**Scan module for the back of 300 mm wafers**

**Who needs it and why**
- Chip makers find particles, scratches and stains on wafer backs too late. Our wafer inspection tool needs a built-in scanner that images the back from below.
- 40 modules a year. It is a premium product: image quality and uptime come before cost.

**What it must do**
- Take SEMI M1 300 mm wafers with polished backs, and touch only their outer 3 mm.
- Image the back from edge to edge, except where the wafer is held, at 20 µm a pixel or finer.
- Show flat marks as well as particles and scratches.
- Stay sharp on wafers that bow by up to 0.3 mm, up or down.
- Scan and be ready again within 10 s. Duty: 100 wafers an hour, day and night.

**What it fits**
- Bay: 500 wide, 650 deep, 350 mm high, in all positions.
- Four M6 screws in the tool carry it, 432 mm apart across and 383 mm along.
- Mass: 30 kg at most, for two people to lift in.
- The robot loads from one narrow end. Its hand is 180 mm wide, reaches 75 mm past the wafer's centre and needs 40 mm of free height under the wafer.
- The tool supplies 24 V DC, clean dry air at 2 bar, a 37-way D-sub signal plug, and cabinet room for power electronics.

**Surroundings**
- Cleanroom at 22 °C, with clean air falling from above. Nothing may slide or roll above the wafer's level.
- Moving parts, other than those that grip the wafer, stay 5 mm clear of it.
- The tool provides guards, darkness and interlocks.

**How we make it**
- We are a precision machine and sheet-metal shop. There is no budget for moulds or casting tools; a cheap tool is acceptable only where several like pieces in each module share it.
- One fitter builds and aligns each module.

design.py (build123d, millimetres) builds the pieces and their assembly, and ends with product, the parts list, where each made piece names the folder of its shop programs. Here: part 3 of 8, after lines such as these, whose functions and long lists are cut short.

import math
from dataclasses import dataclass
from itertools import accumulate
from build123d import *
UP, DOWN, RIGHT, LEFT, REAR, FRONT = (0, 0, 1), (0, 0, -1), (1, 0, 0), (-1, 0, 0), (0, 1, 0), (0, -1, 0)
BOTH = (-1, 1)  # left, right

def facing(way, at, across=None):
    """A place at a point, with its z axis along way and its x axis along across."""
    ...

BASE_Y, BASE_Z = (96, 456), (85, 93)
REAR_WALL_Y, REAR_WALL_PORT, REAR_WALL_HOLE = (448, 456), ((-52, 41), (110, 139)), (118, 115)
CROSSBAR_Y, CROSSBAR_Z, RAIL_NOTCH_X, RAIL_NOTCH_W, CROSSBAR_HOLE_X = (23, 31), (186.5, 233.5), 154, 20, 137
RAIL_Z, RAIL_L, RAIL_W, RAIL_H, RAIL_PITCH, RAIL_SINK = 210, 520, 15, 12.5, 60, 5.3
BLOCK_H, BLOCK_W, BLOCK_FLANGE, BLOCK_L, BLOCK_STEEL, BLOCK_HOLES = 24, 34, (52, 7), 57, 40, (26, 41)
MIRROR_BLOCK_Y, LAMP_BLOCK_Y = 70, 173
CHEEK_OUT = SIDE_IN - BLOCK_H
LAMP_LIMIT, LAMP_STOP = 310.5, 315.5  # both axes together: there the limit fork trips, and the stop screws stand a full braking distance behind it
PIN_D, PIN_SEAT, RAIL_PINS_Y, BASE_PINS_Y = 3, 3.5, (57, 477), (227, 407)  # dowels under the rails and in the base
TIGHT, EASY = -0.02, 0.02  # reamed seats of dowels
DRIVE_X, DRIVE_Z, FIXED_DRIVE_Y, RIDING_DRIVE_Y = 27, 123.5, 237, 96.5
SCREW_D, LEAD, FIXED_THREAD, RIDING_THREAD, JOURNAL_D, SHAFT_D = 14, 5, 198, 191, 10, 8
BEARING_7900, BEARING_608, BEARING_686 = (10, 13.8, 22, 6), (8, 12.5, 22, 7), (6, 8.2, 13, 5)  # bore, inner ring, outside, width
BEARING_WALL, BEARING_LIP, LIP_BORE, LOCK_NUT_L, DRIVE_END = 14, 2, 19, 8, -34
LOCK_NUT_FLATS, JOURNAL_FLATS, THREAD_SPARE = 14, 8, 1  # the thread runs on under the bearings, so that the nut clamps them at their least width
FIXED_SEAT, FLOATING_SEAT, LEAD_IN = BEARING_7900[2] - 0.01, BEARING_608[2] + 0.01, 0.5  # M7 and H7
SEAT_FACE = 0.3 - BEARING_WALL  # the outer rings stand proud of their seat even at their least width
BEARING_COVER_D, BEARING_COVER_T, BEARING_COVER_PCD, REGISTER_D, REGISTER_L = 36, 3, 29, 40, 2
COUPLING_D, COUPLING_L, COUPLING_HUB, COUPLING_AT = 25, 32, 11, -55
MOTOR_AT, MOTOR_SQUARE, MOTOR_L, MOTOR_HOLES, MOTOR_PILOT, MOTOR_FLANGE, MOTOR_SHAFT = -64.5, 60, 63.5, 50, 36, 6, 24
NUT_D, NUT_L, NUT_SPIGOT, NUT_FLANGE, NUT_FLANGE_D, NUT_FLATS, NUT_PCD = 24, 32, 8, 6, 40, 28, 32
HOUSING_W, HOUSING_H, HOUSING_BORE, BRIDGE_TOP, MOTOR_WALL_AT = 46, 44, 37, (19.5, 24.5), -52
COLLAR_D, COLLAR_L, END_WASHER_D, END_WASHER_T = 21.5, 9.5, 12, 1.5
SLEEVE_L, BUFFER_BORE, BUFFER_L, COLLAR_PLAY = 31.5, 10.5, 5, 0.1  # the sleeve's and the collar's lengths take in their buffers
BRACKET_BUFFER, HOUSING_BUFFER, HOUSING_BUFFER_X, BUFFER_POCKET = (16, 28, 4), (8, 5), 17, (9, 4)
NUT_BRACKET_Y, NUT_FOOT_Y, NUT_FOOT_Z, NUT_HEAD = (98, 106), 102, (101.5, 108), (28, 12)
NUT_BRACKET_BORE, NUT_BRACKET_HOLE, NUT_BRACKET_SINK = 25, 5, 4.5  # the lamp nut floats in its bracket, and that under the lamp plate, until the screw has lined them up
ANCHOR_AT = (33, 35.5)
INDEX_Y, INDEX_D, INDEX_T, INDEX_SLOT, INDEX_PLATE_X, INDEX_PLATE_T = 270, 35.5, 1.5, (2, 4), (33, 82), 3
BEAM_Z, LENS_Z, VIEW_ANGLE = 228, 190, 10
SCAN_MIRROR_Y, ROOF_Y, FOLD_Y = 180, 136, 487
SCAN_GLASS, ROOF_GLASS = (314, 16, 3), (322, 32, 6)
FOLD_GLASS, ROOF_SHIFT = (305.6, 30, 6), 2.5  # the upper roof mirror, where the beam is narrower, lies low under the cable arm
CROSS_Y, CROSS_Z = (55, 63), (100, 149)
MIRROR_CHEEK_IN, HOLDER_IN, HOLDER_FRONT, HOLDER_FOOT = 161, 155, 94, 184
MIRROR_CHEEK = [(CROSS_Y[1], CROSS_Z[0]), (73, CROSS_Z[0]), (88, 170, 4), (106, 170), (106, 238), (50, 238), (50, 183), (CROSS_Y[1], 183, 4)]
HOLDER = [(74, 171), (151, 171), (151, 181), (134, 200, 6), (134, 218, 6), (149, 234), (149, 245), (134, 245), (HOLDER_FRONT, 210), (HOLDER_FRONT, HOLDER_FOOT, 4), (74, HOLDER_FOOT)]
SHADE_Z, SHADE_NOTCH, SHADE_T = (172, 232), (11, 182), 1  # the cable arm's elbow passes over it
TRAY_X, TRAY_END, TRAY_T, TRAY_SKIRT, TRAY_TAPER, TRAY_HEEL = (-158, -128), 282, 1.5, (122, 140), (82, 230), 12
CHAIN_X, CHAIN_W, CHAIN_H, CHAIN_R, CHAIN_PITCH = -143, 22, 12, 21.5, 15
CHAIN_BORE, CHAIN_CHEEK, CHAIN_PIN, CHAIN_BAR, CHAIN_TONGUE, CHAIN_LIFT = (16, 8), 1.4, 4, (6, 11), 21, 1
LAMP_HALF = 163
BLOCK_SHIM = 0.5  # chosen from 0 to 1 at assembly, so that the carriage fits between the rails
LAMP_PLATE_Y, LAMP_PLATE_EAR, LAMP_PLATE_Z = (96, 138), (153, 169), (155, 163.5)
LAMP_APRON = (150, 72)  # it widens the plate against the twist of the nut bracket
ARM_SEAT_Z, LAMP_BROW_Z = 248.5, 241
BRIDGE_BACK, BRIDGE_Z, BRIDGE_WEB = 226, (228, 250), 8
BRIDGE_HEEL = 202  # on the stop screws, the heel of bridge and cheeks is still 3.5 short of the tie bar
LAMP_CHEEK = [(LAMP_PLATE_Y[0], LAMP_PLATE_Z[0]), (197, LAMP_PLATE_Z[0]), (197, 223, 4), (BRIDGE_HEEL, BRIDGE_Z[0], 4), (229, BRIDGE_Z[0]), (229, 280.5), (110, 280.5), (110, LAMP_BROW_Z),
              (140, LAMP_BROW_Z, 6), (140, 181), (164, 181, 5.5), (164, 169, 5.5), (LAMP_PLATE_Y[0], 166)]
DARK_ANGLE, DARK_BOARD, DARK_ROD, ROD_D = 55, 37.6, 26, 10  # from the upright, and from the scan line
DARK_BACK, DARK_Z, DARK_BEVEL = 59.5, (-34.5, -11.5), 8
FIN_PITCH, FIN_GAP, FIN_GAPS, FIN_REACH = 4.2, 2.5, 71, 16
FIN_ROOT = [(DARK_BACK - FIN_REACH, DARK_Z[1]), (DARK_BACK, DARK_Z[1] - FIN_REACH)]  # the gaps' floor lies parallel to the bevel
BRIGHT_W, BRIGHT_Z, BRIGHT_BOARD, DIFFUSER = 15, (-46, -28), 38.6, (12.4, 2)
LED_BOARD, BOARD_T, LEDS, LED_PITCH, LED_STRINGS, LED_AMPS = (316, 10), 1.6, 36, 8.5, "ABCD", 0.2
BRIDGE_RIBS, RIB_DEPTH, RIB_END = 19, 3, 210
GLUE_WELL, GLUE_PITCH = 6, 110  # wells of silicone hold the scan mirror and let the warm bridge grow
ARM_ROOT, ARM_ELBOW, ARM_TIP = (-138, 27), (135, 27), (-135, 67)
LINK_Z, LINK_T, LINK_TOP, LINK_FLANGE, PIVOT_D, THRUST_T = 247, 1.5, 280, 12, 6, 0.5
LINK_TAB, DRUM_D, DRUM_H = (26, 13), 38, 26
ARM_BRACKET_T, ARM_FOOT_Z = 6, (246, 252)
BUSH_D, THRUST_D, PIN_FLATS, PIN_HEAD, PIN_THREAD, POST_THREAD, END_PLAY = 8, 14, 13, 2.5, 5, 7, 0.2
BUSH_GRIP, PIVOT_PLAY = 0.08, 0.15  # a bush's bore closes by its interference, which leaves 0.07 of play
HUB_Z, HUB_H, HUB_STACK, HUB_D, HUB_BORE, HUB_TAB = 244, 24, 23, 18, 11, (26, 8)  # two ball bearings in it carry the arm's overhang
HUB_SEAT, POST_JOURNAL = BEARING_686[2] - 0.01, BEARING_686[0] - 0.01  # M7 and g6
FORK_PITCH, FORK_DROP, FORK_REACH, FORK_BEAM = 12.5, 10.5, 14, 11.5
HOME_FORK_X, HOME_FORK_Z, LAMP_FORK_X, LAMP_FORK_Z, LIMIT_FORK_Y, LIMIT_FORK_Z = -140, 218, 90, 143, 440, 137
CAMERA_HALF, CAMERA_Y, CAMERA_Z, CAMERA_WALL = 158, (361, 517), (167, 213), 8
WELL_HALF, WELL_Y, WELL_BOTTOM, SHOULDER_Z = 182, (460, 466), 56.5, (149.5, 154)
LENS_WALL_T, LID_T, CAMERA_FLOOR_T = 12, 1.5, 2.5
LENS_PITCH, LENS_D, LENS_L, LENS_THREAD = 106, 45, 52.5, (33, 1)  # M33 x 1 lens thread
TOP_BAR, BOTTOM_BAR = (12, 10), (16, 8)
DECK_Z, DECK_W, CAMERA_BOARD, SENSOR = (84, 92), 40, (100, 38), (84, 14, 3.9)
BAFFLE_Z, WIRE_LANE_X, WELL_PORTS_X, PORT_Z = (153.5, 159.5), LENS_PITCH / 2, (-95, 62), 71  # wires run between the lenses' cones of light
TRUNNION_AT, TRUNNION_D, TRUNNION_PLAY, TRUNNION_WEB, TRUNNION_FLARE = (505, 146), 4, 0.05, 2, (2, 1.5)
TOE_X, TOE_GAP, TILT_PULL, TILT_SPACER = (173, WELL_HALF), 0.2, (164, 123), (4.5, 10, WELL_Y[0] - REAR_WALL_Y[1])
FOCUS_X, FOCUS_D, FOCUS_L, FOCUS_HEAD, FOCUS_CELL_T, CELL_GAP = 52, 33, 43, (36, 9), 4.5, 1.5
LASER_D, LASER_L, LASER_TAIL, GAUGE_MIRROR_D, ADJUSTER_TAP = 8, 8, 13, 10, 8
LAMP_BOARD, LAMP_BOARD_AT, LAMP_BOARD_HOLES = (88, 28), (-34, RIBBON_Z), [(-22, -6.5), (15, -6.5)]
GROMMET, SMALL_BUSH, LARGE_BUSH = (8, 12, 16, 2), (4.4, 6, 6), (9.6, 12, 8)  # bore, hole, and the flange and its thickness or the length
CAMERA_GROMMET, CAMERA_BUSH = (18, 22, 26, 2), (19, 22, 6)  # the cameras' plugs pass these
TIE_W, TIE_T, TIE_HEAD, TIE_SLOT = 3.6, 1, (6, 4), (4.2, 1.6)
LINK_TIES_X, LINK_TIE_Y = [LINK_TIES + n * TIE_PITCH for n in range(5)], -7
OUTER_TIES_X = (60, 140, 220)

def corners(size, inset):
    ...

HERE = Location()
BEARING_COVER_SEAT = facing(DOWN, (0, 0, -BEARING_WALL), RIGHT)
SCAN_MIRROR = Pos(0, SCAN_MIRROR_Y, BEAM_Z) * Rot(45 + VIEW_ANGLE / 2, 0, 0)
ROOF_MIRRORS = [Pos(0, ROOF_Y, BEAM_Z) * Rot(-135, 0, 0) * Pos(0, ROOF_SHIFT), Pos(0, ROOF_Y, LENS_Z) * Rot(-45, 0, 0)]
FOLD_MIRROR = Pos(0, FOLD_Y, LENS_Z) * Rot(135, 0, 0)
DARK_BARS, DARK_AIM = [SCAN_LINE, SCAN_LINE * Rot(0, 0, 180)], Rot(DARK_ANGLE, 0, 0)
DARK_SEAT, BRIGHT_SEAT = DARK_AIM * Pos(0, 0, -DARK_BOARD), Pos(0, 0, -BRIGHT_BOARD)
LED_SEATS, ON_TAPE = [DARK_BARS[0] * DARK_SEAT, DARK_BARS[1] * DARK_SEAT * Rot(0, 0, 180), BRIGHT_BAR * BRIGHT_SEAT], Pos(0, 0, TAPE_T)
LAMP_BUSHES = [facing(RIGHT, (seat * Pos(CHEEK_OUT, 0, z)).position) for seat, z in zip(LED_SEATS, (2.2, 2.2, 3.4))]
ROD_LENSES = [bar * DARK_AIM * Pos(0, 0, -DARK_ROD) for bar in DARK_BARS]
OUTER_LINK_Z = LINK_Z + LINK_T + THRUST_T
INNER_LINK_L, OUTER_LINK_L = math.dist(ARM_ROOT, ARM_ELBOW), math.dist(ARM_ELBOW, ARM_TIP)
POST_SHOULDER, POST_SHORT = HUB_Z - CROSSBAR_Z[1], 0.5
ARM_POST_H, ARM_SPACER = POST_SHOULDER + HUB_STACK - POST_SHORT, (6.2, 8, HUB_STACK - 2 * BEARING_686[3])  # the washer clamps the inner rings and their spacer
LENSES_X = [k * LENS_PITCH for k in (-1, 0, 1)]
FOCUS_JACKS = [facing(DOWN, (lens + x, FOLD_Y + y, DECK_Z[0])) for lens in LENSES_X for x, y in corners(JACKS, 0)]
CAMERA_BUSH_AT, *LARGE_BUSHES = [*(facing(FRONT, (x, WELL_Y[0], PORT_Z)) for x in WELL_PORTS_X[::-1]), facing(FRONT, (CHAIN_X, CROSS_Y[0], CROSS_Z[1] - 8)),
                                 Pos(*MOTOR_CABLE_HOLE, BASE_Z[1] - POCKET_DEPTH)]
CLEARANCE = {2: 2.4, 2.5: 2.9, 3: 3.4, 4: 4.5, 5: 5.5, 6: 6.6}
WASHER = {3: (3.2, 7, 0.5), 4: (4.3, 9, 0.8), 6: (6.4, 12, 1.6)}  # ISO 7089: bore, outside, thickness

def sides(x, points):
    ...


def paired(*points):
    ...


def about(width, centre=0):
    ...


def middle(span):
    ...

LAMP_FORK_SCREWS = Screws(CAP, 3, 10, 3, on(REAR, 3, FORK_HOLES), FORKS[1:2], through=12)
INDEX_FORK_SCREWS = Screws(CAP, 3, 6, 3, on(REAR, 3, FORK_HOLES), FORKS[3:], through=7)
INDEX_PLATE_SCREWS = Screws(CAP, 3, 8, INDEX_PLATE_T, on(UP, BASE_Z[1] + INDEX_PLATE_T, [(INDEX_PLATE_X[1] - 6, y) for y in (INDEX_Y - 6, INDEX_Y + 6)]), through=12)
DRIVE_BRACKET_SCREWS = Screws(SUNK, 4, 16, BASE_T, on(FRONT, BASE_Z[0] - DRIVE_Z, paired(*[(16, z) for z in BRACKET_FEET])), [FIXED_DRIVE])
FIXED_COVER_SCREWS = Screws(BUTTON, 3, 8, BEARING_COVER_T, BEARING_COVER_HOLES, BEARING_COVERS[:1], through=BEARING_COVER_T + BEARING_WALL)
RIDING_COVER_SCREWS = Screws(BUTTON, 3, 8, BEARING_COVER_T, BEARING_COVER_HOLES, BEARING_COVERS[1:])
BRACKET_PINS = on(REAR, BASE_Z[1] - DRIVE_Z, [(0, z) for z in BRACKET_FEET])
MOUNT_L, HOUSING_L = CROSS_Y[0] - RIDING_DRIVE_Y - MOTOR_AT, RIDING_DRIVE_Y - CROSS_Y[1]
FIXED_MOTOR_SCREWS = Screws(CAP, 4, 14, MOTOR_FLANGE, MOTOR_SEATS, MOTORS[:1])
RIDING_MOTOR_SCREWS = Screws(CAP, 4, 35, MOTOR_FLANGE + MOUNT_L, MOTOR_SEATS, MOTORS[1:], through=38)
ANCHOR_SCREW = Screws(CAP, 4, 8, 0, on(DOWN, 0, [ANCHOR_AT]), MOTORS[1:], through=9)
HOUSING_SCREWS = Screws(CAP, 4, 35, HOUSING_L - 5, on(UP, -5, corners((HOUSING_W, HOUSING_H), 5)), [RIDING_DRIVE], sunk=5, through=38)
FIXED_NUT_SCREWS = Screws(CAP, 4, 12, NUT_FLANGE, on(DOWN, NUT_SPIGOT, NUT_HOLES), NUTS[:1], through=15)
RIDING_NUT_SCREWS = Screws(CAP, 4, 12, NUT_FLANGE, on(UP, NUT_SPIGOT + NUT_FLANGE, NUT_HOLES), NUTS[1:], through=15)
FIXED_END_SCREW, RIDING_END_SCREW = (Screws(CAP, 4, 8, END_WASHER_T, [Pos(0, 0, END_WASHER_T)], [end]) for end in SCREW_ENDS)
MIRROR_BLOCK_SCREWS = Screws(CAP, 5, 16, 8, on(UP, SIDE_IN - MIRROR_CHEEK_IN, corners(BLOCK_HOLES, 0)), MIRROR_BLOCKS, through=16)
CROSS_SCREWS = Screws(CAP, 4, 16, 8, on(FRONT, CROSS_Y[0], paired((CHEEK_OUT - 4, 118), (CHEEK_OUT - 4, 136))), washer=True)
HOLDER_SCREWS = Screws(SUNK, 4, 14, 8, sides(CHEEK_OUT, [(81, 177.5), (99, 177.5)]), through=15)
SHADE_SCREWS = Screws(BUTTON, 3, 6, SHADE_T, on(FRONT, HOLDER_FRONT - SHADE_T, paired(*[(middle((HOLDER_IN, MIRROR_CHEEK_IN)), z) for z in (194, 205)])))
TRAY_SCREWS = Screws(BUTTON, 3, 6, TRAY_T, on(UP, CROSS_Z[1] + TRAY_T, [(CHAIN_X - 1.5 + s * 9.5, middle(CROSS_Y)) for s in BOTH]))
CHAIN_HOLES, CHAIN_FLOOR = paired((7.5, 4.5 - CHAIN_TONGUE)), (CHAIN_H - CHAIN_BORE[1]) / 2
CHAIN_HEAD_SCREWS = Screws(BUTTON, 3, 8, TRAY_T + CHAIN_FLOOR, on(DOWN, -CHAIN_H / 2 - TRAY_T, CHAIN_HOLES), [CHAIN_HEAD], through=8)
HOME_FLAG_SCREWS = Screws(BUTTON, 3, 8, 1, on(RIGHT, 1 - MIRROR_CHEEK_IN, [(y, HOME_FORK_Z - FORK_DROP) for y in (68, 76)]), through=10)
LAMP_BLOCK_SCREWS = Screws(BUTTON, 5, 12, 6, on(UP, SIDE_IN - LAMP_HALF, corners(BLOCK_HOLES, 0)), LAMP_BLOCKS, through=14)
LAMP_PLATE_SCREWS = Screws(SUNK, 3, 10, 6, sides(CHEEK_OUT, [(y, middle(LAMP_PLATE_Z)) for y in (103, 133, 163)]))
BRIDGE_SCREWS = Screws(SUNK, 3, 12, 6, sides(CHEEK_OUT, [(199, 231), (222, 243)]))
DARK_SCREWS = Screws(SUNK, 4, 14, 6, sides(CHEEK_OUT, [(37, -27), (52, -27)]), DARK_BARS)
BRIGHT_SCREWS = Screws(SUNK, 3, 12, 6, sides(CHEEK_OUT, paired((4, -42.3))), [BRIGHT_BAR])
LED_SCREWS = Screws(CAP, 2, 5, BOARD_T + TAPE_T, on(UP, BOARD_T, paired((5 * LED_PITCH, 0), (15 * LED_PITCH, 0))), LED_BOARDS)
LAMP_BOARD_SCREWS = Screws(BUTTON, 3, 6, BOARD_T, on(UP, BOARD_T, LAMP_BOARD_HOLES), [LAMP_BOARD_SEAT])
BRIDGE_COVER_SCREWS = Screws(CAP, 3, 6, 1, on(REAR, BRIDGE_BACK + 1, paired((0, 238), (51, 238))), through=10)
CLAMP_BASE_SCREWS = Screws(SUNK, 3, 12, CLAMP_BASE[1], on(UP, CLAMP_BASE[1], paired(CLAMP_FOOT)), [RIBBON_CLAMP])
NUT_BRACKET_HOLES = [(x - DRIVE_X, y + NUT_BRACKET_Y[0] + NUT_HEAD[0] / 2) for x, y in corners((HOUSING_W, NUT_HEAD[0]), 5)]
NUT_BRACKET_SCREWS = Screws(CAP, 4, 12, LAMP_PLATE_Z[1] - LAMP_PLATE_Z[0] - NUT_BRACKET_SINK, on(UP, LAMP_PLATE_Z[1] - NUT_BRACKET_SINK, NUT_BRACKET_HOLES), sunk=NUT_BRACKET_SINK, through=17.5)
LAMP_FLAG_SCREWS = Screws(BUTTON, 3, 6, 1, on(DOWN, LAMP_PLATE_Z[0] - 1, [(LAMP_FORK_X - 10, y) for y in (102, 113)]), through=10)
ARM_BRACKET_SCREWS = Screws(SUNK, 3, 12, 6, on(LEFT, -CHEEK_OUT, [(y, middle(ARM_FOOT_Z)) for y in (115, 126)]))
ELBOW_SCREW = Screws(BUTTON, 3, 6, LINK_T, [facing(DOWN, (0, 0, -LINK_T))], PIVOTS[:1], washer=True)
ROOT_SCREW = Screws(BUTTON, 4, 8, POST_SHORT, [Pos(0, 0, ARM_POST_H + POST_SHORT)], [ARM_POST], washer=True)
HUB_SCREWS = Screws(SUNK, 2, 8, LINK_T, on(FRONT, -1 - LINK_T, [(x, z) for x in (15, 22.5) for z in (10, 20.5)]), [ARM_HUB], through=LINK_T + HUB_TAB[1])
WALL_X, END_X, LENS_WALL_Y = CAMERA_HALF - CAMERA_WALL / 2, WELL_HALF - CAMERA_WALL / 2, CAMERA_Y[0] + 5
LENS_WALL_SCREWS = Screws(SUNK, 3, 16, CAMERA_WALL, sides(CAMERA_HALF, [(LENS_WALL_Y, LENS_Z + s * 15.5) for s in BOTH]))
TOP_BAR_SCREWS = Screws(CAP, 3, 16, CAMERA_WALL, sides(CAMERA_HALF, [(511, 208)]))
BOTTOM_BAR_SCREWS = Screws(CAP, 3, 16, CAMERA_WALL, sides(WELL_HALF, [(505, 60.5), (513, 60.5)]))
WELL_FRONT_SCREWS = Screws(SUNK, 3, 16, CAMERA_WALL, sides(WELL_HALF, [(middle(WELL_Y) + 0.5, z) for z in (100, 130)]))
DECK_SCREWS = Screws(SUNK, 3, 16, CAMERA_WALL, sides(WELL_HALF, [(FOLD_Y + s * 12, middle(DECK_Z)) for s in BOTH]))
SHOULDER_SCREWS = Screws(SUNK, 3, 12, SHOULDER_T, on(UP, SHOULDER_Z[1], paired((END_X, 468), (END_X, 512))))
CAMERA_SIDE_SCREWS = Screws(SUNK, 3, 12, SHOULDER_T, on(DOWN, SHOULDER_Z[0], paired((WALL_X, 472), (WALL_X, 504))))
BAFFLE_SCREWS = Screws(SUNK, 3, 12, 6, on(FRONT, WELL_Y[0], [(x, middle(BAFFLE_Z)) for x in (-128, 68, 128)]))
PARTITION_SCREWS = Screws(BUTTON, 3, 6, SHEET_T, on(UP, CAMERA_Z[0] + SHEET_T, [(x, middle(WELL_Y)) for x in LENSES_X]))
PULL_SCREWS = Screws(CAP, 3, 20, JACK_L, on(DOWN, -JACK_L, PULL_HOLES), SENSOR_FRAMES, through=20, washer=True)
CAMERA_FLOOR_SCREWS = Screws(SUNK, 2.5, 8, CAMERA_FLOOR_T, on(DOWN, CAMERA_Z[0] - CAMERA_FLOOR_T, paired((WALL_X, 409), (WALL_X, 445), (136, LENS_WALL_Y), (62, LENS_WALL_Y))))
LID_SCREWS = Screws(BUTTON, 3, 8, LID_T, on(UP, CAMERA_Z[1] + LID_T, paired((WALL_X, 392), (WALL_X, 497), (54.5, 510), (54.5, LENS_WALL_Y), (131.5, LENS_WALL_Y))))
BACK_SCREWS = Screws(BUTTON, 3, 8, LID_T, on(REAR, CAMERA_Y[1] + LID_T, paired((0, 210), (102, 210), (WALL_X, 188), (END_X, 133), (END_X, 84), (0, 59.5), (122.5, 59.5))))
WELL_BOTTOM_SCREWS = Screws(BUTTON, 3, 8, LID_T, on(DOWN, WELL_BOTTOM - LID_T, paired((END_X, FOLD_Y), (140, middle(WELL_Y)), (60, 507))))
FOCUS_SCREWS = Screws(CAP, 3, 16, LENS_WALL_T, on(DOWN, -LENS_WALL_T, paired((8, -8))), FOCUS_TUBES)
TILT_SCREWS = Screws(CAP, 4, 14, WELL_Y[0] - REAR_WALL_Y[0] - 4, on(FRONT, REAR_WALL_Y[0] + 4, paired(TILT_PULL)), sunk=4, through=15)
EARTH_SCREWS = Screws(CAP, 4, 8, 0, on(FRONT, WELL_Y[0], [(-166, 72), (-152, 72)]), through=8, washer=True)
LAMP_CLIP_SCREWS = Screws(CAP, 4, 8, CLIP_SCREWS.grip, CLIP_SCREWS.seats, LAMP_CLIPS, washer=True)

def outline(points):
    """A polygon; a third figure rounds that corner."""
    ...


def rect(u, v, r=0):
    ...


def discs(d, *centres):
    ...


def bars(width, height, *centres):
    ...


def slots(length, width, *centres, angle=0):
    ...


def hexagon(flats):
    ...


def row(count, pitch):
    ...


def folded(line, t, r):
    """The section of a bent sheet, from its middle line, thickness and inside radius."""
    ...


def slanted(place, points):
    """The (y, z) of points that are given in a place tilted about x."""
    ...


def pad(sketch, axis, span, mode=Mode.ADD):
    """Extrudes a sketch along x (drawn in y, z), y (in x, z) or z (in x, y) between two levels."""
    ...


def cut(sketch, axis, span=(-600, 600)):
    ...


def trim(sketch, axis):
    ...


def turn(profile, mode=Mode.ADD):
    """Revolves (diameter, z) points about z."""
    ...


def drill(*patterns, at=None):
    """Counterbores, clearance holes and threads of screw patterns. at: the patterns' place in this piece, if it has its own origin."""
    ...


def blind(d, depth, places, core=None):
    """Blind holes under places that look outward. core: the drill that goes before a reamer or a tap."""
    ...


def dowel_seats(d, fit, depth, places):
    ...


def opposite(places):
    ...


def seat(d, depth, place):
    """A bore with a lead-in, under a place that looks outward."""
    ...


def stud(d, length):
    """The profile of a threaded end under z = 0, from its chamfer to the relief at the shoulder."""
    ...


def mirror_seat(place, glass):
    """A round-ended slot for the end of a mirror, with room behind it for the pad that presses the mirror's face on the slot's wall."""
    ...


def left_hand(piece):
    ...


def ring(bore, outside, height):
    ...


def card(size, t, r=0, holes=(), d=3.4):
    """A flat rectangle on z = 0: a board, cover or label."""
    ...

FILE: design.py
def ball_screw(thread, steps):
    """steps: the far journal, from the thread's end. Its flats hold the screw while the lock nut is tightened."""
    lock, end = -BEARING_WALL - LOCK_NUT_L, thread + steps[-1][1]
    with BuildPart() as p:
        turn([(0, DRIVE_END), (SHAFT_D - 1, DRIVE_END), (SHAFT_D, DRIVE_END + 0.5), (SHAFT_D, lock), (JOURNAL_D, lock), (JOURNAL_D, -BEARING_LIP), (13, -BEARING_LIP), (13, 0), (SCREW_D, 0.5), (SCREW_D, thread - 1),
              (12, thread), *[(d, thread + z) for d, z in steps], (0, end)])
        cut(bars(2, JOURNAL_D, *paired((JOURNAL_FLATS / 2 + 1, 0))), "z", (thread, thread + BUFFER_L))
        drill(FIXED_END_SCREW, at=Pos(0, 0, end))
        track = SCREW_D / 2 + 0.5
        groove = sweep(Plane.XZ * discs(3.3, (track, 0)), Edge.make_helix(LEAD, LEAD, track), is_frenet=True, mode=Mode.PRIVATE)
        with Locations(*[Pos(0, 0, 3 + LEAD * k) * Rot(0, 0, 30) for k in range(int((thread - 6) // LEAD))]):
            add(groove, mode=Mode.SUBTRACT)
    return p.part


def make_fixed_ball_screw():
    journal = SLEEVE_L + BEARING_608[3]
    return ball_screw(FIXED_THREAD, [(JOURNAL_D, 0), (JOURNAL_D, SLEEVE_L), (SHAFT_D, SLEEVE_L), (SHAFT_D, journal - 0.3)])


def make_riding_ball_screw():
    return ball_screw(RIDING_THREAD, [(JOURNAL_D, 0), (JOURNAL_D, COLLAR_L)])

def make_ball_nut():
    face = NUT_SPIGOT + NUT_FLANGE
    with BuildPart() as p:
        turn([(SCREW_D, 0), (NUT_D - 1, 0), (NUT_D - 0.02, 0.5), (NUT_D - 0.02, NUT_SPIGOT), (NUT_FLANGE_D, NUT_SPIGOT), (NUT_FLANGE_D, face),
              (NUT_D - 0.02, face), (NUT_D - 0.02, NUT_L - 0.5), (NUT_D - 1, NUT_L), (SCREW_D, NUT_L)])
        trim(bars(2 * NUT_FLANGE_D, NUT_FLATS), "z")
        drill(FIXED_NUT_SCREWS, at=HERE)
    return p.part


def make_lock_nut():
    with BuildPart() as p:
        pad(hexagon(LOCK_NUT_FLATS), "z", (0, LOCK_NUT_L - 1))
        pad(discs(13.5), "z", (0, LOCK_NUT_L))
        cut(discs(JOURNAL_D), "z")
    return p.part


def make_inner_ring(bearing):
    return ring(bearing[0], bearing[1], bearing[3])


def make_outer_ring(bearing):
    _, inner, outside, width = bearing
    shield = [(outside - 2.4, 0), (outside - 2.4, 0.8), (outside - 3.4, 0.8), (outside - 4, 0.3), (inner + 0.1, 0.3)]
    with BuildPart() as p:
        turn([(outside, 0), *shield, *[(d, width - z) for d, z in shield[::-1]], (outside, width)])
    return p.part


def bearing_seat(cover_screws):
    """One bore for two 7900 angular contact bearings, back to back. The cover clamps their outer rings against its lip; the lock nut closes their ground-in preload."""
    cut(discs(LIP_BORE), "z", (-BEARING_WALL, 0))
    seat(FIXED_SEAT, -SEAT_FACE - BEARING_LIP, facing(DOWN, (0, 0, SEAT_FACE)))
    drill(cover_screws, at=BEARING_COVER_SEAT)


def register(place):
    """A spigot that centres its piece in the cross plate."""
    add(place * turn([(0, 0), (REGISTER_D - 0.04, 0), (REGISTER_D - 0.04, REGISTER_L), (0, REGISTER_L)], Mode.PRIVATE))


def make_bearing_cover():
    with BuildPart() as p:
        turn([(LIP_BORE, 0), (BEARING_COVER_D, 0), (BEARING_COVER_D, BEARING_COVER_T), (LIP_BORE, BEARING_COVER_T)])
        drill(FIXED_COVER_SCREWS, at=HERE)
    return p.part


def make_drive_bracket():
    foot = BASE_Z[1] - DRIVE_Z
    with BuildPart() as p:
        pad(outline([(foot, 0), (BRIDGE_TOP[1], 0), (BRIDGE_TOP[1], MOTOR_WALL_AT), (BRIDGE_TOP[0], MOTOR_WALL_AT), (BRIDGE_TOP[0], SEAT_FACE), (foot, SEAT_FACE)]), "x", about(MOTOR_SQUARE))
        pad(rect(about(MOTOR_SQUARE), (foot, -foot)), "z", (MOTOR_AT, MOTOR_WALL_AT))
        seat(MOTOR_PILOT, MOTOR_WALL_AT - MOTOR_AT, facing(DOWN, (0, 0, MOTOR_AT)))
        bearing_seat(FIXED_COVER_SCREWS)
        dowel_seats(PIN_D, TIGHT, 10 - PIN_SEAT, opposite(BRACKET_PINS))
        drill(DRIVE_BRACKET_SCREWS, at=HERE)
        drill(FIXED_MOTOR_SCREWS, at=Pos(0, 0, MOTOR_AT))
    return p.part


def make_motor_mount():
    with BuildPart() as p:
        pad(rect(about(MOTOR_SQUARE), about(MOTOR_SQUARE), 4), "z", (0, MOUNT_L))
        pad(slots(22, 9, (ANCHOR_AT[0] - 4, ANCHOR_AT[1] - 5), angle=52), "z", (0, 8))  # ear for the earth lead
        fillet([edge for edge in p.edges().filter_by(Axis.Z) if edge.is_interior], 4.5)
        register(Pos(0, 0, MOUNT_L))
        seat(MOTOR_PILOT, MOUNT_L + REGISTER_L, facing(DOWN, (0, 0, 0)))
        cut(discs(6, (8, COUPLING_AT - MOTOR_AT + COUPLING_HUB / 2)), "y", (0, MOTOR_SQUARE))  # key hole over the coupling
        drill(RIDING_MOTOR_SCREWS, ANCHOR_SCREW, at=HERE)
    return p.part


def make_bearing_housing():
    with BuildPart() as p:
        pad(rect(about(HOUSING_W), about(HOUSING_H), 2), "z", (-HOUSING_L, 0))
        register(facing(DOWN, (0, 0, -HOUSING_L)))
        cut(discs(HOUSING_BORE), "z", (-HOUSING_L - REGISTER_L, SEAT_FACE))
        bearing_seat(RIDING_COVER_SCREWS)
        cut(discs(6, (8, COUPLING_AT + COUPLING_L - COUPLING_HUB / 2)), "y", (0, HOUSING_H))
        cut(discs(BUFFER_POCKET[0], *paired((HOUSING_BUFFER_X, 0))), "z", (-BUFFER_POCKET[1], 0))
        drill(HOUSING_SCREWS, at=HERE)
    return p.part


def make_nut_bracket():
    with BuildPart() as p:
        pad(rect(about(HOUSING_W, -DRIVE_X), (NUT_FOOT_Z[0], LAMP_PLATE_Z[0])), "y", NUT_BRACKET_Y)
        pad(rect(about(HOUSING_W, -DRIVE_X), (LAMP_PLATE_Z[0] - NUT_HEAD[1], LAMP_PLATE_Z[0])), "y", (NUT_BRACKET_Y[0], NUT_BRACKET_Y[0] + NUT_HEAD[0]))
        cut(rect((NUT_FOOT_Y, NUT_BRACKET_Y[1]), NUT_FOOT_Z), "x")  # face that meets the stop screws
        seat(NUT_BRACKET_BORE, NUT_SPIGOT, facing(REAR, (-DRIVE_X, NUT_BRACKET_Y[1], DRIVE_Z)))
        drill(RIDING_NUT_SCREWS, NUT_BRACKET_SCREWS)
    return p.part


def make_stop_sleeve():
    """It backs the ball nut's buffer, so that the thrust stays in the screw. It is free on its journal: it stands still with the nut, and the screw backs off its narrow nose."""
    bore, length = JOURNAL_D + COLLAR_PLAY, SLEEVE_L - BUFFER_L - END_PLAY
    with BuildPart() as p:
        turn([(bore, 0), (COLLAR_D, 0), (COLLAR_D, length - 4.5), (BEARING_608[1], length), (bore, length)])
    return p.part


def make_end_collar():
    """Free on its journal like the stop sleeve; the end washer seats on the journal."""
    bore, length = JOURNAL_D + COLLAR_PLAY, COLLAR_L - BUFFER_L - END_PLAY
    with BuildPart() as p:
        turn([(bore, 0), (COLLAR_D, 0), (COLLAR_D, length - 0.5), (COLLAR_D - 1, length), (bore, length)])
    return p.part


def make_housing_buffer():
    with BuildPart() as p:
        pad(discs(HOUSING_BUFFER[0]), "z", (0, HOUSING_BUFFER[1]))
    return p.part


def make_index_disc():
    """One pulse a turn, which makes the home position exact."""
    with BuildPart() as p:
        pad(discs(INDEX_D) - discs(COUPLING_D + 0.2), "z", about(INDEX_T))
        cut(bars(INDEX_SLOT[0], 2 * INDEX_SLOT[1], (0, INDEX_D / 2)), "z")
    return p.part


def make_index_plate():
    with BuildPart() as p:
        pad(rect(INDEX_PLATE_X, about(21, INDEX_Y), 2), "z", (BASE_Z[1], BASE_Z[1] + INDEX_PLATE_T))
        drill(INDEX_FORK_SCREWS, INDEX_PLATE_SCREWS)
    return p.part


def make_end_washer():
    return ring(4.3, END_WASHER_D, END_WASHER_T)


# ---------------------------------------------------------------- pieces: mirror carriage
def make_cross_plate():
    (low, high), (left, right), (under, over) = CROSS_Z, about(MOTOR_SQUARE, -DRIVE_X), about(MOTOR_SQUARE, DRIVE_Z)
    with BuildPart() as p:
        pad(outline([(-CHEEK_OUT, low), (left, low, 3.5), (left, under), (right, under), (right, low, 3.5), (CHEEK_OUT, low),
                     (CHEEK_OUT, high), (right, high, 3.5), (right, over), (left, over), (left, high, 3.5), (-CHEEK_OUT, high)]), "y", CROSS_Y)
        cut(rect(about(CHAIN_W + 12, CHAIN_X), (BASE_Z[0], BASE_Z[1] + CHAIN_H + 3), 3.5), "y")
        cut(discs(LARGE_BUSH[1], (CHAIN_X, LARGE_BUSHES[1].position.Z)), "y")  # way into the chain
        cut(discs(REGISTER_D, (-DRIVE_X, DRIVE_Z)) + discs(NUT_D, (DRIVE_X, DRIVE_Z)), "y")
        chamfer(p.edges(Select.LAST).filter_by(GeomType.CIRCLE), LEAD_IN)
        drill(CROSS_SCREWS, RIDING_MOTOR_SCREWS, HOUSING_SCREWS, FIXED_NUT_SCREWS, TRAY_SCREWS, LAMP_FORK_SCREWS)
    return p.part


def mirror_cheek(s):
    with BuildPart() as p:
        pad(outline(MIRROR_CHEEK), "x", (s * MIRROR_CHEEK_IN, s * CHEEK_OUT))
        drill(MIRROR_BLOCK_SCREWS, CROSS_SCREWS, HOLDER_SCREWS, HOME_FLAG_SCREWS)
    return p.part


def make_left_mirror_cheek():
    return mirror_cheek(-1)


def make_right_mirror_cheek():
    return mirror_cheek(1)


def make_mirror_holder():
    with BuildPart() as p:
        pad(outline(HOLDER), "x", (HOLDER_IN, MIRROR_CHEEK_IN))
        for place in ROOF_MIRRORS:
            cut(mirror_seat(place, ROOF_GLASS), "x")
        drill(HOLDER_SCREWS, SHADE_SCREWS)
    return p.part


def make_mirror_shade():
    """It ties the holders together, and keeps the room's light from passing between the mirrors."""
    with BuildPart() as p:
        pad(rect(about(2 * MIRROR_CHEEK_IN - 0.4), SHADE_Z, 2), "y", (HOLDER_FRONT - SHADE_T, HOLDER_FRONT))
        for s in BOTH:
            cut(rect((s * (HOLDER_IN - 1), s * CHEEK_OUT), (0, HOLDER_FOOT + 5), 1), "y")
        for x in {at.position.X for at in NUT_BRACKET_SCREWS.places}:  # the nut bracket's screws and their key pass here
            cut(rect(about(SHADE_NOTCH[0], x), (0, SHADE_NOTCH[1]), 1), "y")
        drill(SHADE_SCREWS)
    return p.part


def make_mirror(glass):
    """Front-coated: the mirror's face is z = 0."""
    with BuildPart() as p:
        pad(bars(*glass[:2]), "z", (-glass[2], 0))
    return p.part


def make_chain_tray():
    """The skirt's heel bears on the cross plate, under a window for wires."""
    top, skirt = CROSS_Z[1] + TRAY_T / 2, TRAY_X[1] - TRAY_T / 2
    with BuildPart() as p:
        pad(folded([(TRAY_X[0], top), (skirt, top), (skirt, TRAY_SKIRT[0])], TRAY_T, TRAY_T), "y", (CROSS_Y[0], TRAY_END))
        cut(outline([*zip(TRAY_TAPER, TRAY_SKIRT), *[(TRAY_END, z) for z in TRAY_SKIRT[::-1]]]), "x")
        cut(rect((0, CROSS_Y[1]), (0, 200)) + rect((0, CROSS_Y[1] + TRAY_HEEL), (TRAY_SKIRT[0] + TRAY_HEEL, 200), 3), "x", (TRAY_X[1] - 2 * TRAY_T, TRAY_X[1]))
        drill(TRAY_SCREWS, CHAIN_HEAD_SCREWS)
    return p.part


def chain_cheeks(pin, root, outer):
    """A pair of cheeks, from a link's frame to their round ends. The outer ones have holes, the inner ones pins that snap into them."""
    near = CHAIN_W / 2 - CHAIN_CHEEK if outer else CHAIN_BORE[0] / 2
    cheek = discs(CHAIN_H - 0.2, (pin, 0)) + rect(sorted((pin, root)), about(CHAIN_H - 0.2))
    for s in BOTH:
        pad(cheek - discs(CHAIN_PIN + 0.2, (pin, 0)) if outer else cheek, "x", (s * near, s * (near + CHAIN_CHEEK)))
        if not outer:
            pad(discs(CHAIN_PIN, (pin, 0)), "x", (s * near, s * (CHAIN_W / 2 - 0.3)))


def chain_frame(span):
    """The side walls and both cross bars."""
    pad(bars(CHAIN_W, CHAIN_H) - bars(*CHAIN_BORE), "y", span)


def make_chain_link():
    with BuildPart() as p:
        chain_frame(CHAIN_BAR)
        for s in BOTH:  # room for the next link
            cut(rect((s * (CHAIN_BORE[0] / 2 + CHAIN_CHEEK), s * CHAIN_W), about(CHAIN_H, CHAIN_PITCH)), "z")
        chain_cheeks(0, CHAIN_BAR[0], outer=True)
        chain_cheeks(CHAIN_PITCH, CHAIN_BAR[1], outer=False)
    return p.part


def chain_end(outer, lift):
    with BuildPart() as p:
        chain_frame([-y for y in CHAIN_BAR])
        chain_cheeks(0, -CHAIN_BAR[0], outer)
        pad(rect((-CHAIN_TONGUE, -CHAIN_BAR[0]), (-CHAIN_H / 2 - lift, -CHAIN_BORE[1] / 2)), "x", about(CHAIN_W))
        cut(discs(CLEARANCE[3], *CHAIN_HOLES), "z")
        cut(bars(1.6, 3, *paired((3.5, -middle(CHAIN_BAR)))), "z", (0, CHAIN_H))  # for the cable tie
    return p.part


def make_chain_foot():
    return chain_end(False, CHAIN_LIFT)


def make_chain_head():
    return chain_end(True, 0)


def make_home_flag():
    cheek, tip = 0.5 - MIRROR_CHEEK_IN, CROSSBAR_Y[1] + FORK_BEAM
    with BuildPart() as p:
        pad(folded([(cheek, 81), (cheek, 58), (HOME_FORK_X, 58), (HOME_FORK_X, tip)], 1, 1), "z", about(12, HOME_FORK_Z - FORK_DROP))
        drill(HOME_FLAG_SCREWS)
    return p.part


# ---------------------------------------------------------------- pieces: lamp carriage
def make_lamp_plate():
    half = [LAMP_APRON, (LAMP_HALF, LAMP_PLATE_Y[0]), (LAMP_HALF, LAMP_PLATE_EAR[1]), (CAMERA_HALF + 1, LAMP_PLATE_EAR[1]), (CAMERA_HALF + 1, LAMP_PLATE_Y[1], 6)]
    with BuildPart() as p:
        pad(outline(half + [(-x, *rest) for x, *rest in half[::-1]]), "z", LAMP_PLATE_Z)
        cut(discs(NUT_BRACKET_HOLE, *NUT_BRACKET_HOLES), "z")
        drill(LAMP_PLATE_SCREWS, NUT_BRACKET_SCREWS, LAMP_FLAG_SCREWS)
    return p.part


def lamp_cheek(s):
    with BuildPart() as p:
        pad(outline(LAMP_CHEEK), "x", (s * LAMP_HALF, s * CHEEK_OUT))
        cut(discs(ROD_D + 0.1, *[slanted(rod, [(0, 0)])[0] for rod in ROD_LENSES]), "x")
        cut(discs(SMALL_BUSH[1], *[tuple(at.position)[1:] for at in LAMP_BUSHES]), "x", (0, CHEEK_OUT))  # the lamps are wired on the right
        cut(rect(about(BLOCK_STEEL + 4, LAMP_BLOCK_Y), about(BLOCK_FLANGE[0] + 4, RAIL_Z), 4.5), "x", (CHEEK_OUT - BLOCK_SHIM, CHEEK_OUT))  # seat of the shim
        drill(LAMP_BLOCK_SCREWS, LAMP_PLATE_SCREWS, BRIDGE_SCREWS, DARK_SCREWS, BRIGHT_SCREWS, ARM_BRACKET_SCREWS)
    return p.part


def make_left_lamp_cheek():
    return lamp_cheek(-1)


def make_right_lamp_cheek():
    return lamp_cheek(1)


def make_block_shim():
    return card((BLOCK_STEEL, BLOCK_FLANGE[0]), BLOCK_SHIM, 2, corners(BLOCK_HOLES, 0), CLEARANCE[5])


def make_lamp_bridge():
    (toe, crest), (low, high) = slanted(SCAN_MIRROR, [(-9, -SCAN_GLASS[2]), (12, -SCAN_GLASS[2])]), BRIDGE_Z
    web = BRIDGE_BACK - BRIDGE_WEB
    with BuildPart() as p:
        pad(outline([toe, (BRIDGE_HEEL - low + toe[1], toe[1]), (BRIDGE_HEEL, low), (BRIDGE_BACK - 1, low), (BRIDGE_BACK, low + 1), (BRIDGE_BACK, high),
                     (web, high), (web, crest[1]), crest]), "x", about(2 * LAMP_HALF))
        for s in BOTH:  # room for the heads of the block screws
            cut(rect((s * (LAMP_HALF - 4), s * CHEEK_OUT), (170, 194), 3.5), "z")
        cut(slots(2 * (BRIDGE_BACK - RIB_END) + FIN_GAP, FIN_GAP, *[(x, BRIDGE_BACK) for x in row(BRIDGE_RIBS, FIN_PITCH)], angle=90), "z", (low, low + RIB_DEPTH))
        blind(GLUE_WELL, 1.5, [SCAN_MIRROR * Pos(x, 0, -SCAN_GLASS[2]) for x in row(3, GLUE_PITCH)])
        drill(BRIDGE_SCREWS, BRIDGE_COVER_SCREWS)
    return p.part


def make_bridge_cover():
    back, low = BRIDGE_BACK + 0.5, BRIDGE_Z[0] - 0.5
    with BuildPart() as p:
        pad(folded([(back - 15, low), (back, low), (back, BRIDGE_Z[1] + 2)], 1, 1), "x", about(2 * LAMP_HALF - 8))
        cut(bars(BRIDGE_RIBS * FIN_PITCH + 2, 6, (0, low)), "y")
        drill(BRIDGE_COVER_SCREWS)
    return p.part


def make_dark_field_bar():
    low, high = DARK_Z
    with BuildPart() as p:
        pad(outline([(23, low), (DARK_BACK, low), (DARK_BACK, high - DARK_BEVEL), (DARK_BACK - DARK_BEVEL, high), (23, high)]), "x", about(2 * LAMP_HALF))
        cut(outline(slanted(DARK_SEAT, [(-30, 0), (30, 0), (30, 30), (-30, 30)])), "x")  # seat of the LED board
        gap = extrude(Plane.YZ * outline([*FIN_ROOT, (DARK_BACK, high)]), FIN_GAP / 2, both=True, mode=Mode.PRIVATE)
        with GridLocations(FIN_PITCH, 0, FIN_GAPS, 1):
            add(gap, mode=Mode.SUBTRACT)
        drill(DARK_SCREWS, at=HERE)
        drill(LED_SCREWS, at=DARK_SEAT * ON_TAPE)
        for pattern in (LAMP_BOARD_SCREWS, CLAMP_BASE_SCREWS, LAMP_CLIP_SCREWS):
            for frame in pattern.frames:
                drill(pattern, at=DARK_BARS[1].inverse() * frame)
    return p.part


def make_bright_field_bar():
    with BuildPart() as p:
        pad(rect(about(BRIGHT_W), BRIGHT_Z), "x", about(2 * LAMP_HALF))
        cut(rect(about(LED_BOARD[1] + 0.6), (-BRIGHT_BOARD, 0)), "x")
        cut(rect(about(DIFFUSER[0] + 0.2), (BRIGHT_Z[1] - DIFFUSER[1], 0)), "x")
        drill(BRIGHT_SCREWS, at=HERE)
        drill(LED_SCREWS, at=BRIGHT_SEAT * ON_TAPE)
    return p.part


def make_diffuser():
    return card((LED_BOARD[0], DIFFUSER[0]), DIFFUSER[1])


def led_strip(t):
    return card(LED_BOARD, t, holes=[tuple(seat.position)[:2] for seat in LED_SCREWS.seats], d=CLEARANCE[2])


def make_led_board():
    return led_strip(BOARD_T)


def make_lamp_board():  # it parts the ribbons among the three lamps
    return card(LAMP_BOARD, BOARD_T, 2, LAMP_BOARD_HOLES)


def make_rod_lens():
    with BuildPart() as p:
        pad(discs(ROD_D), "x", about(2 * CHEEK_OUT - 2))
    return p.part


def make_lamp_flag():
    """Its front end finds home and its rear end the limit, which is set by the slots."""
    top, (low, high) = LAMP_PLATE_Z[0] - 0.5, about(10, LAMP_FORK_Z - FORK_DROP)
    home, limit, stem, blade = CROSS_Y[1] + FORK_BEAM - 2, LIMIT_FORK_Y - FORK_DROP - LAMP_LIMIT, LAMP_PLATE_Y[0], LIMIT_FORK_Z + 6
    with BuildPart() as p:
        pad(folded([(LAMP_FORK_X - 16, top), (LAMP_FORK_X, top), (LAMP_FORK_X, low)], 1, 1), "y", (home, limit))
        trim(outline([(home, low), (stem + 7, low), (stem + 7, blade), (limit, blade), (limit, top + 1), (stem, top + 1), (stem, high), (home, high)]), "x")
        cut(slots(CLEARANCE[3] + 3, CLEARANCE[3], *[tuple(at.position)[:2] for at in LAMP_FLAG_SCREWS.places], angle=90), "z")
    return p.part


# ---------------------------------------------------------------- pieces: cable arm
def arm_link(length, web, height, pivots, ties):
    """A channel that carries the ribbons. pivots: places and sizes of the holes in its lower flange."""
    back, clear = -1 - LINK_T / 2, HUB_D / 2 + 1
    with BuildPart() as p:
        pad(folded([(-LINK_FLANGE, LINK_T / 2), (back, LINK_T / 2), (back, height - LINK_T / 2), (-LINK_FLANGE, height - LINK_T / 2)], LINK_T, LINK_T), "x", web)
        pad(rect((0, length), (-LINK_FLANGE, -1 - 2 * LINK_T)), "z", (0, LINK_T))
        for x, d in pivots:
            pad(rect(about(THRUST_D, x), (-LINK_FLANGE, THRUST_D / 2), 5), "z", (0, LINK_T))
            cut(discs(d, (x, 0)), "z")
        if web[0] < 0:  # the web is screwed to the hub, and runs on over it as a tab that leads the ribbons
            cut(rect((web[0], clear), (0, LINK_TAB[1])) + rect((-clear, clear), (0, HUB_Z + HUB_H + 4 - LINK_Z), 2), "y")
            cut(rect((web[0], -4), (height - 2 * LINK_T - 0.5, height)), "y")
            drill(HUB_SCREWS, at=Pos(0, 0, HUB_Z - LINK_Z))
        cut(bars(*TIE_SLOT, *[(x, LINK_TIE_Y - TIE_SLOT[1] / 2) for x in ties]), "z")  # so that the ties press on the ribbons
    return p.part


def make_inner_link():
    return arm_link(INNER_LINK_L, (-LINK_TAB[0], INNER_LINK_L - DRUM_D / 2 - 8), LINK_TOP - LINK_Z, [(INNER_LINK_L, CLEARANCE[3])], LINK_TIES_X)


def make_outer_link():
    return arm_link(OUTER_LINK_L, (DRUM_D / 2 + 8, OUTER_LINK_L - 45), LINK_TOP - OUTER_LINK_Z, [(0, BUSH_D), (OUTER_LINK_L, BUSH_D)], OUTER_TIES_X)

def make_arm_post():
    with BuildPart() as p:
        pad(hexagon(PIN_FLATS), "z", (0, POST_SHOULDER - 1))
        turn([*stud(4, POST_THREAD), (8, 0), (8, POST_SHOULDER), (POST_JOURNAL, POST_SHOULDER), (POST_JOURNAL, ARM_POST_H - 0.3), (POST_JOURNAL - 0.6, ARM_POST_H), (0, ARM_POST_H)])
        drill(ROOT_SCREW, at=HERE)
    return p.part


def make_arm_spacer():
    return ring(*ARM_SPACER)


def make_arm_hub():
    (reach, t), r = HUB_TAB, HUB_D / 2
    with BuildPart() as p:
        pad(outline([(-r, -r, r - 1), (r, -r, 3.5), (r, -1), (reach, -1), (reach, t - 1), (r + 2, t - 1, 8), (r - 4, r, 8), (-r, r, r - 1)]), "z", (0, HUB_H))
        cut(discs(HUB_BORE), "z")
        seat(HUB_SEAT, HUB_STACK, facing(DOWN, (0, 0, 0)))  # one bore for both bearings; its lip rests on the upper one
        drill(HUB_SCREWS, at=HERE)
    return p.part


def shoulder_pin(stack, foot):
    d, shoulder = PIVOT_D - PIVOT_PLAY, stack + END_PLAY
    turn([*foot, (d, 0), (d, shoulder), (0, shoulder)])
    pad(hexagon(PIN_FLATS), "z", (shoulder, shoulder + PIN_HEAD))


def make_pivot_pin():
    with BuildPart() as p:
        shoulder_pin(2 * THRUST_T + LINK_T, stud(4, PIN_THREAD))
    return p.part


def make_elbow_pin():
    with BuildPart() as p:
        shoulder_pin(2 * THRUST_T + LINK_T + DRUM_H, [(0, 0)])
        drill(ELBOW_SCREW, at=HERE)
    return p.part


def make_ribbon_drum():
    with BuildPart() as p:
        turn([(PIVOT_D, 0), (PIN_FLATS, 0), (THRUST_D, 0.5), (DRUM_D - 1, 0.5), (DRUM_D, 1), (DRUM_D, DRUM_H - 0.5), (DRUM_D - 1, DRUM_H), (PIVOT_D, DRUM_H)])
        with PolarLocations(12, 6):
            Hole(4.5)
    return p.part


def make_pivot_bush():  # its flange and the thrust washer keep it in the link
    sleeve, top = BUSH_D + BUSH_GRIP, THRUST_T + LINK_T
    with BuildPart() as p:
        turn([(PIVOT_D, 0), (THRUST_D, 0), (THRUST_D, THRUST_T), (sleeve, THRUST_T), (sleeve, top - 0.2), (sleeve - 0.4, top), (PIVOT_D, top)])
    return p.part


def make_thrust_washer():
    return ring(WASHER[6][0], THRUST_D, THRUST_T)


def make_arm_bracket():
    (x, y), outer, inner = ARM_TIP, -LAMP_HALF, 11 - LAMP_HALF
    with BuildPart() as p:
        pad(outline([(outer, 130, 1), (outer, 92, 6), (x - 6, y - 8, 5), (x + 8, y - 8, 5), (x + 8, y + 6, 5), (inner, 100, 8), (inner, 130, 2)]), "z", (ARM_SEAT_Z - ARM_BRACKET_T, ARM_FOOT_Z[1]))
        cut(rect((outer, inner + 1), (0, ARM_FOOT_Z[0])), "y")  # it passes over the mirror holder
        cut(rect((0, y + 17), (ARM_SEAT_Z, ARM_FOOT_Z[1])), "x")
        cut(discs(4, ARM_TIP), "z")  # M4
        drill(ARM_BRACKET_SCREWS)
    return p.part


# ---------------------------------------------------------------- pieces: camera
CAMERA_IN, WELL_IN = CAMERA_HALF - CAMERA_WALL, WELL_HALF - CAMERA_WALL


def stepped(wide, narrow, bottom, step, top, r):
    """An upturned T: the camera seen from its end."""
    half = [(wide, bottom), (wide, step), (narrow, step, r) if r else (narrow, step), (narrow, top)]
    return outline(half + [(-x, *rest) for x, *rest in half[::-1]])


def make_lens_wall():
    with BuildPart() as p:
        pad(rect(about(2 * CAMERA_IN), CAMERA_Z), "y", (CAMERA_Y[0], CAMERA_Y[0] + LENS_WALL_T))
        cut(discs(LENS_THREAD[0], *[(x, LENS_Z) for x in LENSES_X]), "y")
        cut(discs(LASER_D + 0.1, *paired((FOCUS_X, LENS_Z))), "y")
        dowel_seats(PIN_D, TIGHT, 5, sides(CAMERA_IN, [(LENS_WALL_Y, LENS_Z)]))
        drill(LENS_WALL_SCREWS, LID_SCREWS, CAMERA_FLOOR_SCREWS, FOCUS_SCREWS)
    return p.part


def make_right_camera_side():
    (front, back), (low, high) = CAMERA_Y, CAMERA_Z
    with BuildPart() as p:
        pad(outline([(front, low), (WELL_Y[0], low, 3.5), (WELL_Y[0], SHOULDER_Z[1]), (back, SHOULDER_Z[1]), (back, high), (front, high)]), "x", (CAMERA_IN, CAMERA_HALF))
        cut(mirror_seat(FOLD_MIRROR, FOLD_GLASS), "x", (0, CAMERA_IN + 3))
        cut(discs(PIN_D + EASY, (LENS_WALL_Y, LENS_Z)), "x")
        drill(LENS_WALL_SCREWS, TOP_BAR_SCREWS, CAMERA_SIDE_SCREWS, LID_SCREWS, CAMERA_FLOOR_SCREWS, BACK_SCREWS)
    return p.part


def make_left_camera_side():
    return left_hand(make_right_camera_side())


def make_right_shoulder():
    (inner, outer), toe, front, back = TOE_X, REAR_WALL_Y[0], WELL_Y[0], CAMERA_Y[1]
    with BuildPart() as p:
        pad(outline([(CAMERA_IN, front), (inner, front, 3.5), (inner, toe), (outer, toe), (outer, back), (CAMERA_IN, back)]), "z", SHOULDER_Z)
        cut(discs(4, (middle(TOE_X), middle(REAR_WALL_Y))), "z")  # M4
        drill(SHOULDER_SCREWS, CAMERA_SIDE_SCREWS)
    return p.part


def make_left_shoulder():
    return left_hand(make_right_shoulder())


def make_right_well_end():
    with BuildPart() as p:
        pad(rect((WELL_Y[0], CAMERA_Y[1]), (WELL_BOTTOM, SHOULDER_Z[0])), "x", (WELL_IN, WELL_HALF))
        cut(discs(TRUNNION_D + TIGHT, TRUNNION_AT), "x")
        drill(BOTTOM_BAR_SCREWS, WELL_FRONT_SCREWS, DECK_SCREWS, SHOULDER_SCREWS, BACK_SCREWS, WELL_BOTTOM_SCREWS)
    return p.part


def make_left_well_end():
    return left_hand(make_right_well_end())


def make_well_front():
    with BuildPart() as p:
        pad(stepped(WELL_IN, CAMERA_IN, WELL_BOTTOM, SHOULDER_Z[0], CAMERA_Z[0], 0), "y", WELL_Y)
        cut(discs(6, (-48, middle(BAFFLE_Z))), "y")
        for x, bush in zip(WELL_PORTS_X, (LARGE_BUSH, CAMERA_BUSH)):
            cut(discs(bush[1], (x, PORT_Z)), "y")
        drill(WELL_FRONT_SCREWS, BAFFLE_SCREWS, PARTITION_SCREWS, WELL_BOTTOM_SCREWS, TILT_SCREWS, EARTH_SCREWS)
    return p.part


def make_top_bar():
    with BuildPart() as p:
        pad(rect((CAMERA_Y[1] - TOP_BAR[0], CAMERA_Y[1]), (CAMERA_Z[1] - TOP_BAR[1], CAMERA_Z[1])), "x", about(2 * CAMERA_IN))
        drill(TOP_BAR_SCREWS, LID_SCREWS, BACK_SCREWS)
    return p.part


def make_bottom_bar():
    with BuildPart() as p:
        pad(rect((CAMERA_Y[1] - BOTTOM_BAR[0], CAMERA_Y[1]), (WELL_BOTTOM, WELL_BOTTOM + BOTTOM_BAR[1])), "x", about(2 * WELL_IN))
        drill(BOTTOM_BAR_SCREWS, WELL_BOTTOM_SCREWS, BACK_SCREWS)
    return p.part


def make_sensor_deck():
    with BuildPart() as p:
        pad(bars(2 * WELL_IN, DECK_W, (0, FOLD_Y)), "z", DECK_Z)
        cut(slots(40, 20, *[(x, FOLD_Y) for x in LENSES_X]), "z")
        cut(slots(18, 7, *paired((WIRE_LANE_X, FOLD_Y - DECK_W / 2)), angle=90), "z")
        cut(discs(4, *[tuple(at.position)[:2] for at in FOCUS_JACKS]), "z")  # M4
        cut(discs(CLEARANCE[4], *[tuple(at.position)[:2] for at in PULL_SCREWS.places]), "z")  # wide, to bring the three lines into one
        drill(DECK_SCREWS)
    return p.part
